**Hand-over after customer visit: cluster punch for vent slots**

The customer makes ventilated steel enclosures and pierces each vent slot singly. They want a cluster punch: the upper tool of their CNC punching machine, piercing a row of slots per stroke. Stripper and die are bought separately.

**The work**
- Slots 20 x 1.5 mm, corners R0.5, side by side at 7.2 mm pitch, within 0.1 mm. At least eight per stroke.
- Mild steel up to 1 mm, shear strength 345 MPa.
- Up to 300 strokes a minute, in oil mist. On the way back the sheet drags with up to 20% of the cutting force.
- The press gives 200 kN; they load it to 150 kN at most.

**The machine (fixed)**
- Shank 20 mm, reaching 40 mm into the ram. The ram pulls on a 13.5 mm neck, between a 10 degree face 17 mm from the shank's end and a 45 degree cone ending at 28 mm.
- Next to the ram's face the tool is 72 mm across for 12 mm. Two opposite grooves take the cartridge's arms: 6 mm wide, starting 4 mm from that face, floors 60 mm apart, each with a 90 degree notch, apex 31 mm from the axis.
- A groove in the ram, 10 mm wide and 5 mm deep, centred 28 mm off the axis, turns the tool. The slots lie parallel to it.
- Length 77.5 mm, within 0.1 mm. Everything inside a 76.2 mm circle. Mass 1.1 kg at most.

**Service**
- One broken point must be replaceable alone, at the customer's bench, with hand tools.
- At least 2.5 mm of regrinding, with 7 mm of straight point left. The control corrects for length.

**Business**
- 300 tools a year. A premium product: downtime costs them more than the tool.
- Our toolmaking shop builds it. The volume pays for no dies or moulds, and there is no time for hand fitting at assembly.

**Design reasoning**

## How many slots the press allows

With its corners counted as square, one slot has a cut edge of 2 x (20 + 1.5) = 43 mm. In 1 mm sheet that takes 43 x 1 x 345 = 14.8 kN. Ten slots take 148 kN and eleven take 163 kN, so the 150 kN limit sets the count at ten.

The load cases follow:

- **Punching:** 14.8 kN of compression on each point.
- **Stripping:** 20% of that, 2.97 kN of pull on each point and 29.7 kN on the tool, at every stroke.
- **Turning:** the ram indexes the tool between strokes, with no cutting load.

## Sharing out 77.5 mm

The shank takes 40 mm and the cartridge's zone 12 mm, which leaves 25.5 mm. A straight point of 10 mm gives 3 mm of regrinding above the 7 mm that must remain. The blend at its root brings the projection to 12 mm. So 13.5 mm is left for whatever holds the points.

| Choice | Alternative | Why it loses |
| --- | --- | --- |
| Ten separate blades in a retainer | Ten points cut from one block | One broken point scraps all ten |
| Shank and ring as two pieces | One piece from 75 mm bar | About 1.9 kg of bar, against 0.9 kg for the two blanks |
| Blades backed directly by ring and shank | A 6 mm backing plate | Leaves 7.5 mm of retainer, so only 3 mm under a 4.5 mm screw head, where 9 mm is possible |
| A shoulder round each blade's head | A 2 mm cross pin through a 3 mm body | 2.97 kN / (2 x 3) = 495 MPa of bearing, against about 150 MPa |
| Special low-head screws | M8 socket cap screws | Their 8 mm heads leave 5.5 mm of plate |

## The path of the punching force

The holder is the shank with a boss 31 mm across and 11 mm high. The boss hangs on a 4 mm ledge in the alignment ring. The ring carries a tongue, 22 x 69.4 mm and 3 mm high, level with the boss. The boss backs the four middle blades and the tongue the six outer ones. The force runs from the ram through ring, tongue and boss into the blades, and the screws carry none of it.

A 0.7 mm chamfer round the recess keeps any head from bearing on both pieces. Boss height and recess depth must agree within 0.005 mm, so both are ground.

The end blades stand over the cartridge grooves. There the ring is a short cantilever, 5 mm thick with the tongue. The load acts 2.4 mm outside the groove floor: 14,800 x 2.4 / (22 x 5² / 6) = about 390 MPa. The groove's inner root has R1 on the blades' side. The cartridge's notch also cuts into the tongue under these two heads.

## A thin point on a thicker body

The point is 20 x 1.5 mm and its body 21 x 3 mm, eight times as stiff across its thickness for the same length of section. R3 joins them. A back taper of 0.25 degrees a side relieves the point in the sheet and thins it to 1.41 mm at the root. There the stress is 14.8 kN / 28 mm² = about 530 MPa, far below the 2,000 MPa and more at which hardened high-speed steel yields. Even as a free column 12 mm long, the point buckles only at π² x 210,000 x 4.65 / (4 x 12²) = 16.7 kN.

The slots leave webs of 4.2 mm and guide each body over 8.2 mm, with 0.02 mm of play before coating. The slots' corners are R0.8 and the bodies' R1, so that the flats locate. The heads stand 0.01 mm proud of their pockets, so the screws clamp them.

## Holding on during the return

The pull runs from the heads into the retainer, through four screws to the ring, and from its ledge to the boss and neck. The neck's mean stress is 29.7 kN / 143 mm² = 207 MPa.

Each screw's share is 7.4 kN. Tightened to 22 N m, with paste under the head, a screw clamps with about 22 kN, and we count on no less than 18.6 kN. The thread is M8 x 1. A 6.2 mm waist and a relief 4.5 mm deep in the ring give a long shank that stretches and bends, and 7 mm of engagement remains, tip chamfer included.

## Keeping the row square to the ram

Two 4 mm dowels in the ring locate the retainer. One of its holes is round and the other long by 0.1 mm, so the spacing of the holes can't jam it. The key sits in the same ring, 10 mm wide and 4 mm proud, so nothing is adjusted at assembly.

## Pieces and how they are made

At 300 tools a year, every piece is cut from bar with standard cutters. The fits are ground, and the retainer's slots and seats are spark eroded.

| Piece | Count | Material | Process | What it asks of the shape |
| --- | --- | --- | --- | --- |
| Holder | 1 | Tool steel S7, 54 HRC | Turn, harden, grind | Ground R1.5 at the shoulder |
| Alignment ring | 1 | Alloy steel 42CrMo4, 48 HRC | Turn, mill, harden, grind | Open grooves, through holes, threads cut soft |
| Retainer | 1 | Tool steel H13, 52 HRC | Turn, mill, harden, grind, wire cut, blacken | Slots straight through; round-ended pockets, finished by electrode |
| Blade | 10, and 2 spares | High-speed steel M2, 62 HRC | Mill, harden, profile grind, coat with TiCN | Radii at both roots; back ground from the shoulder |
| Retainer screw | 4 | Alloy steel 42CrMo4, class 12.9 | Turn, mill slot, harden, blacken | Thread runs out into the waist |
| Key | 1 | Tool steel O1 | Mill, harden, grind | Parallel flanks |

Bought parts are two 4 x 12 dowels, an M4 x 10 set screw that locks the boss in the ring, and an M3 x 10 cap screw for the key.

## Assembly, and changing one blade

1. Press the dowels 7 mm into the ring and screw on the key.
2. Drop the holder through the ring and check that boss and tongue are level.
3. Push the blades into the retainer from behind.
4. Set the retainer on the dowels. Tighten its four screws crosswise, then the clamp screw; all screws get threadlocker.

To change a blade, take out the four screws, slacken the clamp screw and press on the shank's end. The boss pushes heads and retainer off the dowels, and the broken blade comes out backwards. One of the two spares that come with each tool takes its place. In a reground row a new blade would stand up to 3 mm proud, so at every regrind the spares are shortened by as much as the tool.

## Check against the brief

| Target | Verdict |
| --- | --- |
| At least eight slots a stroke | Met: ten |
| 150 kN at most | Met with sharp points: 148 kN in 1 mm sheet at 345 MPa, with little in hand for thicker or harder sheet. Blunt points take more: how much must be measured before release, and a blade left out if it passes 150 kN |
| Slot size | Met as drawn; a reground point is up to 0.03 mm narrower |
| Pitch within 0.1 mm | To be tested on a punched sample |
| Machine's fits, slots parallel to the ram's groove | Drawn to the given sizes; to be tested in the machine |
| Length 77.5 mm, within 0.1 | Nominal 77.5; to be tested on each tool |
| Inside 76.2 mm | Met: 75 mm |
| 1.1 kg at most | Met: ring 0.29, retainer 0.33, holder 0.16, blades 0.09, the rest 0.04, in all about 0.9 kg; the plates need no lightening |
| 2.5 mm of regrinding, 7 mm left | Met: 3 mm |
| One point replaced alone, with hand tools | Met with the two spare blades, which are kept to the length of the rest: four screws and a clamp screw. The spares add to the price, and once both are used in a reground tool, a new point must first be ground level with the others, which hand tools can't do: the customer must be asked how many spares each tool needs |
| 20% pull, 300 strokes a minute | Not shown yet: to be tested for endurance once the weak spots below are mended |
| Oil mist | To be tested; ring, holder and key are bare steel and rely on the oil |
| 300 a year, no dies or moulds, no hand fitting | Met: no dies or moulds; boss and recess are matched at the grinder, before assembly. The shop's hours for 3,600 blades a year are still to be worked out |
| Premium price | Not costed; to be priced before release |

Three weak spots stay open:

- **Screws:** at the least preload and full pull, their alternating stress is estimated at 50 MPa against an endurance limit of 54 MPa. Tightening torque therefore matters. The margin is too thin for an estimate: the threads, now cut before hardening, must be rolled after it with standard rolls, which raises the limit.
- **Retainer:** at full pull it may spring about 0.05 mm off the backing at the blades. The screws, now 26 mm to either side of the row's middle, must move in towards the blades, and the spring be calculated anew.
- **End blades:** the tongue may give about 0.035 mm under them, because the cartridge fixes the grooves. The 390 MPa there leaves out the notch and the R1 root, so the lip's fatigue needs a sum with both. If it fails, the end blades must go, which leaves eight slots.

design.py (build123d, millimetres) builds the pieces and their assembly, and ends with product, the parts list, where each made piece names the folder of its shop programs. Its other words: joins: how the copies of a body hold; order: each copy with the way it comes from, and how far; stands: false if it is held, hung or bolted down; mounted: what a wall, door or bench holds; part_of: the larger machine; carries: the load of its use; yearly: how many are made in a year; spec: the ratings, loads, sizes and flows of such a product; tolerances: datums, sizes and fits that matter, by piece.

FILE: design.py
"""Cluster punch for ten vent slots: size 2 cartridge tooling, long type, standing on its shank."""
import math

from build123d import *


FIT = 0.01  # play of ground fits
BODY_FIT = 0.02  # play of the blades in their wire-cut slots; their coat takes up 0.006 of it
PRESS = 0.01  # the holes for the m6 dowels are this much under size, so 0.01 to 0.026 tight
ROOT_R = 0.5  # fillets in channel, pocket, counterbores and dowel holes
LENGTH = 77.5

# Holder: size 2 punch shank, which the ram grips by its neck
SHANK_D, SHANK_L, SHANK_EDGE = 20, 40, 0.6  # the length counts from the ring's back
LINE_Z, LINE_W, LINE_DEPTH = 11, 0.5, 0.2  # ring line, as wide as the narrowest grooving tool
COLLAR_H, COLLAR_SLOPE = 17, 10
NECK_D, NECK_R = 13.5, 1
NECK_END, NECK_SLOPE = 28, 45
# Its boss hangs in the ring, which centres it, and backs the four middle blades
BOSS_D, BOSS_H, BOSS_EDGE, SHOULDER_R = 31, 11, 1, 1.5

# Blades
BLADES, PITCH = 10, 7.2
POINT_L, POINT_T, POINT_H, CORNER_R = 20, 1.5, 10, 0.5
BACK_TAPER = 0.25  # degrees a side
BODY_L, BODY_T, BODY_R = 21, 3, 1
BLEND_R = 3  # from point to body
HEAD_L, HEAD_W, HEAD_H, HEAD_R = 22, 4.6, 2, 0.3  # a filleted shoulder all round

# Retainer: a solid plate that seats on the ring; with its screws out and the clamp screw slack, the holder pushes it off
RETAINER_D, RETAINER_T, RETAINER_EDGE = 75, 13.5, 0.2
RIM_W, RIM_H = 1.4, 0.8  # chamfer
CHANNEL_W, CHANNEL_H = 25, 2  # across its back
GAP = 0.2  # in its pockets, round tongue, boss and heads
NIP = 0.01  # the heads stand this much proud in their pockets, so that the screws clamp the blades
WAY_R = 0.8  # corners of the blades' slots, which stay clear so that the flats locate

# Retainer screws: class 12.9, moly paste under the heads; a torque wrench with a 1.6 x 10 blade gives them about 22 kN at 22 N m
SCREW_X, SCREW_Y = 26, 12.5
SLOT_ANGLES = (-50, 35, -25, 37)
SCREW_HEAD_D, SCREW_EDGE, SCREW_SEAT_D, SLOT_W, CENTRE_D = 10.5, 0.3, 11.5, 1.7, 3
SCREW_HEAD_H, SLOT_DEPTH, CENTRE_DEPTH, CENTRE_POINT = 4.5, 2.2, 1.5, 0.55
SCREW_D, SCREW_PITCH, SCREW_L, SCREW_TIP, SCREW_CLEAR = 8, 1, 20.5, 0.7, 8.4
WAIST_D, WAIST_L, WAIST_RAMP, WAIST_R = 6.2, 13, 1.6, 1  # stretches, and spares the thread
RELIEF_H = 4.5  # the ring's threads start this far down, so that the waists are long and bend easily

# Dowels, ISO 8734
PIN_D, PIN_L, PIN_LEAD, PIN_LEAD_ANGLE, PIN_END_R = 4, 12, 0.63, 15, 0.32
PIN_SUNK, PIN_MOUTH = 7, 0.3  # length in the ring; chamfer of the holes
DOWEL_R, DOWEL_ANGLE = 30, 53
DOWEL_FIT, DOWEL_DEPTH, DOWEL_FLOAT = 0.02, 7, 0.1  # the retainer's holes, of which one is long

# Alignment ring: its grooves and notches take the arms of a size 2 cartridge
RING_D, RING_T, RING_EDGE = 72, 12, 0.2
GROOVE_Y, GROOVE_Z, GROOVE_W = 30, 4, 6
LIP_R = 1  # root of the lip that carries an end blade
RUN_OUT_X, RUN_OUT_D = 21, 50  # the side cutter squares that root at the groove's ends
NOTCH_Y, NOTCH_R = 31, 2  # apex of a 90 degree vee
# Its tongue is ground level with the boss, backs the six outer blades, and carries the end ones over the grooves
TONGUE_L, TONGUE_H = (BLADES - 1) * PITCH + HEAD_W, 3
RECESS_R, RECESS_EDGE = 0.8, 0.7  # with this chamfer no head bears on both boss and tongue
BORE_D, BORE_EDGE = SHANK_D + 2 * SHOULDER_R, 0.3
CLAMP_Z, INLET_D = 6.5, 6  # hole in the rim, through which the clamp screw locks the boss
CLAMP_D, CLAMP_PITCH, CLAMP_L, CLAMP_SOCKET, CLAMP_TIP = 4, 0.7, 10, 2, 3

# Key for the groove in the ram
KEY_X, KEY_L, KEY_W, KEY_H, KEY_SUNK, KEY_EDGE = -28, 12, 10, 7, 3, 0.5
KEYWAY_R = 3  # corners of its groove, which ends short of the recess
KEY_SCREW_D, KEY_PITCH, KEY_SCREW_L, KEY_SCREW_HEAD, KEY_SOCKET = 3, 0.5, 10, 5.5, 2.5
KEY_CLEAR, KEY_SEAT_D, KEY_SEAT_DEPTH = 3.4, 6.5, 3.4


def tan(degrees):
    return math.tan(math.radians(degrees))


def polar(radius, degrees):
    return radius * math.cos(math.radians(degrees)), radius * math.sin(math.radians(degrees))


FACE_Z = SHANK_L + RING_T
SEAT_Z = FACE_Z + TONGUE_H
SHOULDER_Z = SEAT_Z - BOSS_H
POCKET_H = TONGUE_H + HEAD_H - NIP
KEYWAY_END = KEY_X + KEY_L / 2 + KEYWAY_R
BLADE_H = LENGTH - SEAT_Z
BLADE_AT = [(0, (i - (BLADES - 1) / 2) * PITCH) for i in range(BLADES)]
SCREW_AT = [(x, y) for x in (-SCREW_X, SCREW_X) for y in (-SCREW_Y, SCREW_Y)]
DOWEL_AT = [polar(radius, DOWEL_ANGLE) for radius in (-DOWEL_R, DOWEL_R)]
CLAMP_PLANE = Plane.YZ.shift_origin((0, 0, CLAMP_Z))
CLAMP_END = (BOSS_D - FIT) / 2 + CLAMP_L
ON_BASE = (Align.CENTER, Align.CENTER, Align.MIN)


def circles(builder, d):
    return builder.edges().filter_by(GeomType.CIRCLE).filter_by(lambda edge: math.isclose(edge.radius, d / 2))


def holder_outline():
    """Corners of the holder's half section, from the shank's end: (r, z, radius)."""
    r, neck, boss = (SHANK_D - FIT) / 2, NECK_D / 2, (BOSS_D - FIT) / 2
    return [(0, 0, 0), (r, 0, SHANK_EDGE), (r, COLLAR_H, SHANK_EDGE),
            (neck, COLLAR_H + (r - neck) * tan(COLLAR_SLOPE), NECK_R),
            (neck, NECK_END - (r - neck) * tan(NECK_SLOPE), NECK_R), (r, NECK_END, 0),
            (r, SHOULDER_Z, SHOULDER_R), (boss, SHOULDER_Z, 0), (boss, SEAT_Z, 0), (0, SEAT_Z, 0)]


def make_holder():
    corners = holder_outline()
    with BuildPart() as holder:
        with BuildSketch(Plane.XZ) as section:
            Polygon(*[(r, z) for r, z, _ in corners], align=None)
            for r, z, radius in corners:
                if radius:
                    fillet(section.vertices().sort_by_distance((r, z))[0], radius)
            chamfer(section.vertices().sort_by_distance((BOSS_D / 2, SHOULDER_Z))[0], BOSS_EDGE)
            with Locations((SHANK_D / 2, LINE_Z)):
                Rectangle(2 * LINE_DEPTH, LINE_W, mode=Mode.SUBTRACT)
        revolve(axis=Axis.Z)
    return holder.part


def make_blade():
    """The face that bears on boss or tongue is z = 0."""
    foot = BLADE_H - POINT_H - BLEND_R
    with BuildPart() as blade:
        # The point is blended into a wide block, which is then trimmed to the body
        Box(2 * BODY_L, BODY_L, foot, align=ON_BASE)
        with BuildSketch(Plane.XY.offset(BLADE_H)):
            RectangleRounded(POINT_L, POINT_T, CORNER_R)
        extrude(amount=BLADE_H - foot, dir=(0, 0, -1), taper=BACK_TAPER)
        fillet(blade.faces().filter_by(Plane.XY).sort_by(Axis.Z)[1].inner_wires()[0].edges(), BLEND_R)
        with BuildSketch():
            RectangleRounded(BODY_L - BODY_FIT, BODY_T - BODY_FIT, BODY_R)
        extrude(amount=BLADE_H, mode=Mode.INTERSECT)
        with BuildSketch():
            SlotOverall(HEAD_L, HEAD_W)
        extrude(amount=HEAD_H)
        fillet(blade.faces().filter_by(Plane.XY).sort_by(Axis.Z)[1].inner_wires()[0].edges(), HEAD_R)
    return blade.part


def make_retainer():
    """The face that lies on the ring is z = 0."""
    r = RETAINER_D / 2
    with BuildPart() as retainer:
        with BuildSketch(Plane.XZ) as section:
            Polygon((0, 0), (r, 0), (r, RETAINER_T - RIM_H), (r - RIM_W, RETAINER_T), (0, RETAINER_T), align=None)
            chamfer(section.vertices().sort_by_distance((r, 0))[0], RETAINER_EDGE)
        revolve(axis=Axis.Z)
        with BuildSketch(Plane.XZ):
            RectangleRounded(CHANNEL_W, 2 * CHANNEL_H, ROOT_R)
        extrude(amount=RETAINER_D, both=True, mode=Mode.SUBTRACT)
        with BuildSketch():
            RectangleRounded(HEAD_L + 2 * GAP, TONGUE_L + 2 * GAP, HEAD_W / 2 + GAP)
            Circle(BOSS_D / 2 + GAP)
        extrude(amount=TONGUE_H + GAP, mode=Mode.SUBTRACT)
        fillet(retainer.edges(Select.LAST).group_by(Axis.Z)[-1], ROOT_R)
        with BuildSketch():
            with Locations(*BLADE_AT):
                SlotOverall(HEAD_L + 2 * GAP, HEAD_W + 2 * GAP)
        extrude(amount=POCKET_H, mode=Mode.SUBTRACT)
        # The slots, and the steps in their mouths that clear the fillets of the heads
        for more, radius, depth in ((0, WAY_R, RETAINER_T), (2 * HEAD_R, BODY_R + HEAD_R, POCKET_H + HEAD_R)):
            with BuildSketch():
                with Locations(*BLADE_AT):
                    RectangleRounded(BODY_L + more, BODY_T + more, radius)
            extrude(amount=depth, mode=Mode.SUBTRACT)
        with Locations(Plane.XY.offset(RETAINER_T)), Locations(*SCREW_AT):
            CounterBoreHole(SCREW_CLEAR / 2, SCREW_SEAT_D / 2, SCREW_HEAD_H)
        fillet(circles(retainer, SCREW_SEAT_D).group_by(Axis.Z)[0], ROOT_R)
        with BuildSketch():
            with Locations(DOWEL_AT[0]):
                Circle((PIN_D + DOWEL_FIT) / 2)
            with Locations(DOWEL_AT[1]):
                SlotCenterToCenter(DOWEL_FLOAT, PIN_D + DOWEL_FIT, rotation=DOWEL_ANGLE)
        extrude(amount=DOWEL_DEPTH, mode=Mode.SUBTRACT)
        fillet(retainer.edges(Select.LAST).group_by(Axis.Z)[-1], ROOT_R)
        chamfer(circles(retainer, PIN_D + DOWEL_FIT).group_by(Axis.Z)[0], PIN_MOUTH)
    return retainer.part


def screw_outline():
    """Corners of the retainer screw's shank, from its tip to the rim of its head: (r, z, radius)."""
    shank, waist = SCREW_D / 2, WAIST_D / 2
    return [(shank - SCREW_TIP, -SCREW_L, 0), (shank, SCREW_TIP - SCREW_L, 0), (shank, -WAIST_L, 0),
            (waist, WAIST_RAMP - WAIST_L, WAIST_R), (waist, 0, WAIST_R), (SCREW_HEAD_D / 2, 0, 0)]


def make_retainer_screw():
    """The face under the head is z = 0."""
    corners, head, floor = screw_outline(), SCREW_HEAD_D / 2, SCREW_HEAD_H - CENTRE_DEPTH
    with BuildPart() as screw:
        with BuildSketch(Plane.XZ) as section:
            Polygon((0, -SCREW_L), *[(r, z) for r, z, _ in corners], (head, SCREW_HEAD_H),
                    (CENTRE_D / 2, SCREW_HEAD_H), (CENTRE_D / 2, floor), (0, floor - CENTRE_POINT), align=None)
            for r, z, radius in corners:
                if radius:
                    fillet(section.vertices().sort_by_distance((r, z))[0], radius)
            chamfer(section.vertices().sort_by_distance((head, SCREW_HEAD_H))[0], SCREW_EDGE)
        revolve(axis=Axis.Z)
        with Locations((0, 0, SCREW_HEAD_H - SLOT_DEPTH)):
            Box(SCREW_HEAD_D, SLOT_W, SLOT_DEPTH, align=ON_BASE, mode=Mode.SUBTRACT)
    return screw.part


def make_ring():
    """The face that seats on the ram is z = 0."""
    top = RING_T + TONGUE_H
    with BuildPart() as ring:
        Cylinder(RING_D / 2, RING_T, align=ON_BASE)
        chamfer(ring.edges().sort_by(Axis.Z)[0], RING_EDGE)
        with BuildSketch(Plane.XY.offset(RING_T)):
            RectangleRounded(HEAD_L, TONGUE_L, HEAD_W / 2)
        extrude(amount=TONGUE_H)
        with Locations((0, 0, top)):
            CounterSinkHole(BOSS_D / 2, BOSS_D / 2 + RECESS_EDGE, BOSS_H, counter_sink_angle=90)
            Hole(BORE_D / 2)
        fillet(circles(ring, BOSS_D).group_by(Axis.Z)[0], RECESS_R)
        chamfer(circles(ring, BORE_D), BORE_EDGE)
        with BuildSketch(Plane.YZ) as grooves:
            with Locations((GROOVE_Y, GROOVE_Z)):
                Rectangle(RING_D / 2, GROOVE_W, align=Align.MIN)
            fillet(grooves.vertices().sort_by_distance((GROOVE_Y, GROOVE_Z + GROOVE_W))[0], LIP_R)
            mirror(about=Plane.YZ)
        extrude(amount=RING_D, both=True, mode=Mode.SUBTRACT)
        with BuildSketch(Plane.XY.offset(GROOVE_Z)):
            with GridLocations(2 * RUN_OUT_X, 2 * GROOVE_Y + RUN_OUT_D, 2, 2):
                Circle(RUN_OUT_D / 2)
        extrude(amount=GROOVE_W, mode=Mode.SUBTRACT)
        with BuildSketch():
            with PolarLocations(NOTCH_Y + RING_T / math.sqrt(2), 2, start_angle=90):
                RectangleRounded(RING_T, RING_T, NOTCH_R, rotation=45)
            with Locations(*SCREW_AT):
                Circle(SCREW_D / 2)
            with Locations(*DOWEL_AT):
                Circle((PIN_D - PRESS) / 2)
            with Locations((KEY_X, 0)):
                Circle(KEY_SCREW_D / 2)
        extrude(amount=top, mode=Mode.SUBTRACT)
        with Locations(Plane.XY.offset(RING_T)), Locations(*SCREW_AT):
            Hole(SCREW_CLEAR / 2, RELIEF_H)
        chamfer(circles(ring, PIN_D - PRESS).group_by(Axis.Z)[-1], PIN_MOUTH)
        with BuildSketch():
            with Locations((KEYWAY_END, 0)):
                RectangleRounded(RING_D / 2, KEY_W, KEYWAY_R, align=(Align.MAX, Align.CENTER))
        extrude(amount=KEY_SUNK, mode=Mode.SUBTRACT)
        for d, start in ((CLAMP_D, 0), (INLET_D, CLAMP_END)):
            with BuildSketch(CLAMP_PLANE.offset(start)):
                Circle(d / 2)
            extrude(amount=RING_D, mode=Mode.SUBTRACT)
    return ring.part


def make_key():
    """The face that lies in the ring is z = 0."""
    with BuildPart() as key:
        Box(KEY_L, KEY_W - FIT, KEY_H, align=ON_BASE)
        chamfer(key.edges().group_by(Axis.Z)[-1], KEY_EDGE)
        with Locations((0, 0, KEY_H)):
            CounterBoreHole(KEY_CLEAR / 2, KEY_SEAT_D / 2, KEY_SEAT_DEPTH)
        fillet(circles(key, KEY_SEAT_D).group_by(Axis.Z)[0], ROOT_R)
    return key.part


def make_pin():
    """The end that is pressed in is z = 0."""
    with BuildPart() as pin:
        Cone(PIN_D / 2 - PIN_LEAD * tan(PIN_LEAD_ANGLE), PIN_D / 2, PIN_LEAD, align=ON_BASE)
        extrude(pin.faces().sort_by(Axis.Z)[-1], PIN_L - PIN_LEAD)
        fillet(pin.edges().sort_by(Axis.Z)[-1], PIN_END_R)
    return pin.part


def make_cap_screw(d, length, head, socket):
    """ISO 4762"""
    with BuildPart() as screw:
        Cylinder(head / 2, d, align=ON_BASE)
        with BuildSketch():
            Circle(d / 2)
        extrude(amount=-length)
        rims = screw.edges().filter_by(GeomType.CIRCLE).sort_by(Axis.Z)
        chamfer([rims[0], rims[-1]], d / 10)
        with BuildSketch(Plane.XY.offset(d)):
            RegularPolygon(socket / 2, 6, major_radius=False)
        extrude(amount=-d / 2, mode=Mode.SUBTRACT)
    return screw.part


def make_set_screw():
    """ISO 4026; the end with the socket is z = 0."""
    with BuildPart() as screw:
        with BuildSketch():
            Circle(CLAMP_D / 2)
        extrude(amount=-CLAMP_L)
        chamfer(screw.edges().sort_by(Axis.Z)[0], (CLAMP_D - CLAMP_TIP) / 2)
        with BuildSketch():
            RegularPolygon(CLAMP_SOCKET / 2, 6, major_radius=False)
        extrude(amount=-CLAMP_D / 2, mode=Mode.SUBTRACT)
    return screw.part


if __name__ == "__main__":
    blade, screw, pin = make_blade(), make_retainer_screw(), make_pin()
    key_screw = make_cap_screw(KEY_SCREW_D, KEY_SCREW_L, KEY_SCREW_HEAD, KEY_SOCKET)
    screw_z = FACE_Z + RETAINER_T - SCREW_HEAD_H
    ring_place = Pos(0, 0, SHANK_L)
    key_place = ring_place * Pos(KEY_X, 0, KEY_SUNK) * Rot(180, 0, 0)
    assembly = Compound(children=[
        Pos(0, 0, 0) * make_holder(),  # Holder-1
        Pos(0, 0, FACE_Z) * make_retainer(),  # Retainer-1
        *[Pos(x, y, SEAT_Z) * blade for x, y in BLADE_AT],  # Blade
        *[Pos(x, y, screw_z) * Rot(0, 0, a) * screw for (x, y), a in zip(SCREW_AT, SLOT_ANGLES)],  # Retainer screw
        *[Pos(x, y, FACE_Z - PIN_SUNK) * pin for x, y in DOWEL_AT],  # Dowel
        ring_place * make_ring(),  # Alignment ring-1
        ring_place * CLAMP_PLANE.offset(CLAMP_END).location * make_set_screw(),  # Clamp screw-1
        key_place * make_key(),  # Key-1
        key_place * Pos(0, 0, KEY_H - KEY_SEAT_DEPTH) * key_screw,  # Key screw-1
    ])

# Force on one blade in mild steel sheet, and the pull of the sheet on the way back
SHEET_T, SHEAR_MPA = 1, 345
CUT_N = 2 * (POINT_L + POINT_T) * SHEET_T * SHEAR_MPA
STRIP_N = 0.2 * CUT_N
SIDES = ((1, 0), (-1, 0), (0, 1), (0, -1))
ALL_BLADES = [f"Blade-{i + 1}" for i in range(BLADES)]
ALL_SCREWS = [f"Retainer screw-{i + 1}" for i in range(len(SCREW_AT))]

product = {
    "name": "Cluster punch, ten slots",
    "yearly": 300,
    "part_of": "CNC punching machine",
    "stands": False,
    "mounted": ["Holder-1", "Alignment ring-1"],  # not bolted down: the ram grips the neck and seats the ring
    "pieces": {
        # holder, ring and key are bright all over, but ground only where they fit
        "Holder": {"folder": "holder", "material": "tool steel S7", "finish": "ground steel"},
        "Retainer": {"folder": "retainer", "material": "tool steel H13", "finish": "blackened steel"},
        "Blade": {"folder": "blade", "material": "high-speed steel M2", "finish": "dark grey pvd"},
        "Retainer screw": {"folder": "retainer_screw", "material": "alloy steel 42CrMo4", "finish": "blackened steel",
                           "threads": [{"male": True, "d": SCREW_D, "pitch": SCREW_PITCH, "from": [0, 0, -WAIST_L], "to": [0, 0, -SCREW_L]}]},
        "Alignment ring": {"folder": "ring", "material": "alloy steel 42CrMo4", "finish": "ground steel",
                           "threads": [{"male": False, "d": SCREW_D, "pitch": SCREW_PITCH, "from": [x, y, RING_T - RELIEF_H], "to": [x, y, 0]}
                                       for x, y in SCREW_AT]},
        "Key": {"folder": "key", "material": "tool steel O1", "finish": "ground steel"},
        "Dowel": {"bought": f"hardened dowel pin {PIN_D} m6 x {PIN_L}, steel, ISO 8734",
                  "material": "hardened steel, 60 HRC", "finish": "ground steel", "grams": 1.2},
        # the set screw is class 45H and the cap screw 12.9, which their names leave out
        "Clamp screw": {"bought": f"ISO4026 M{CLAMP_D}x{CLAMP_L}", "finish": "blackened steel"},
        "Key screw": {"bought": f"ISO4762 M{KEY_SCREW_D}x{KEY_SCREW_L}", "finish": "blackened steel"},
    },
    "joins": [["Dowel-1", "Alignment ring-1", "press"], ["Dowel-2", "Alignment ring-1", "press"],
              # medium-strength threadlocker, which a driver breaks for service
              *[[name, "Alignment ring-1", "glue"] for name in (*ALL_SCREWS, "Clamp screw-1", "Key screw-1")]],
    "order": [
        {"put": ["Alignment ring-1"]},
        {"put": ["Dowel-1", "Dowel-2"], "from": [0, 0, 1], "travel": 15},
        {"put": ["Key-1"], "from": [0, 0, -1], "travel": 10},
        {"put": ["Key screw-1"], "from": [0, 0, -1], "travel": 20},
        {"put": ["Holder-1"], "from": [0, 0, 1], "travel": 65},
        {"group": "cluster", "steps": [{"put": ["Retainer-1"]}, {"put": ALL_BLADES, "from": [0, 0, -1], "travel": 30}]},
        {"put": ["@cluster"], "from": [0, 0, 1], "travel": 20},
        {"put": ALL_SCREWS, "from": [0, 0, 1], "travel": 40},
        {"put": ["Clamp screw-1"], "from": [1, 0, 0], "travel": 35},
    ],
    "tolerances": {  # the four flats that locate each blade
        "Retainer": {"features": [{"at": [i * BODY_L / 2, y + j * BODY_T / 2, RETAINER_T / 2], "place": 0.0125}
                                  for _, y in BLADE_AT for i, j in SIDES]},
        "Blade": {"features": [{"at": [i * (BODY_L - BODY_FIT) / 2, j * (BODY_T - BODY_FIT) / 2, 2 * HEAD_H], "place": 0.004}
                               for i, j in SIDES]}},
    "carries": [{"on": ALL_BLADES, "newtons": BLADES * CUT_N}],
    "spec": {
        "size": [RETAINER_D, RETAINER_D, LENGTH],
        # the machine maker's own faces, for which there is no public standard
        "mates": [["Holder-1", "size 2 punch shank 20"], ["Alignment ring-1", "size 2 cartridge grooves"], ["Key-1", "ram key 10"]],
        "loads": [{"on": name, "newtons": STRIP_N, "way": [0, 0, 1]} for name in ALL_BLADES],
    },
}
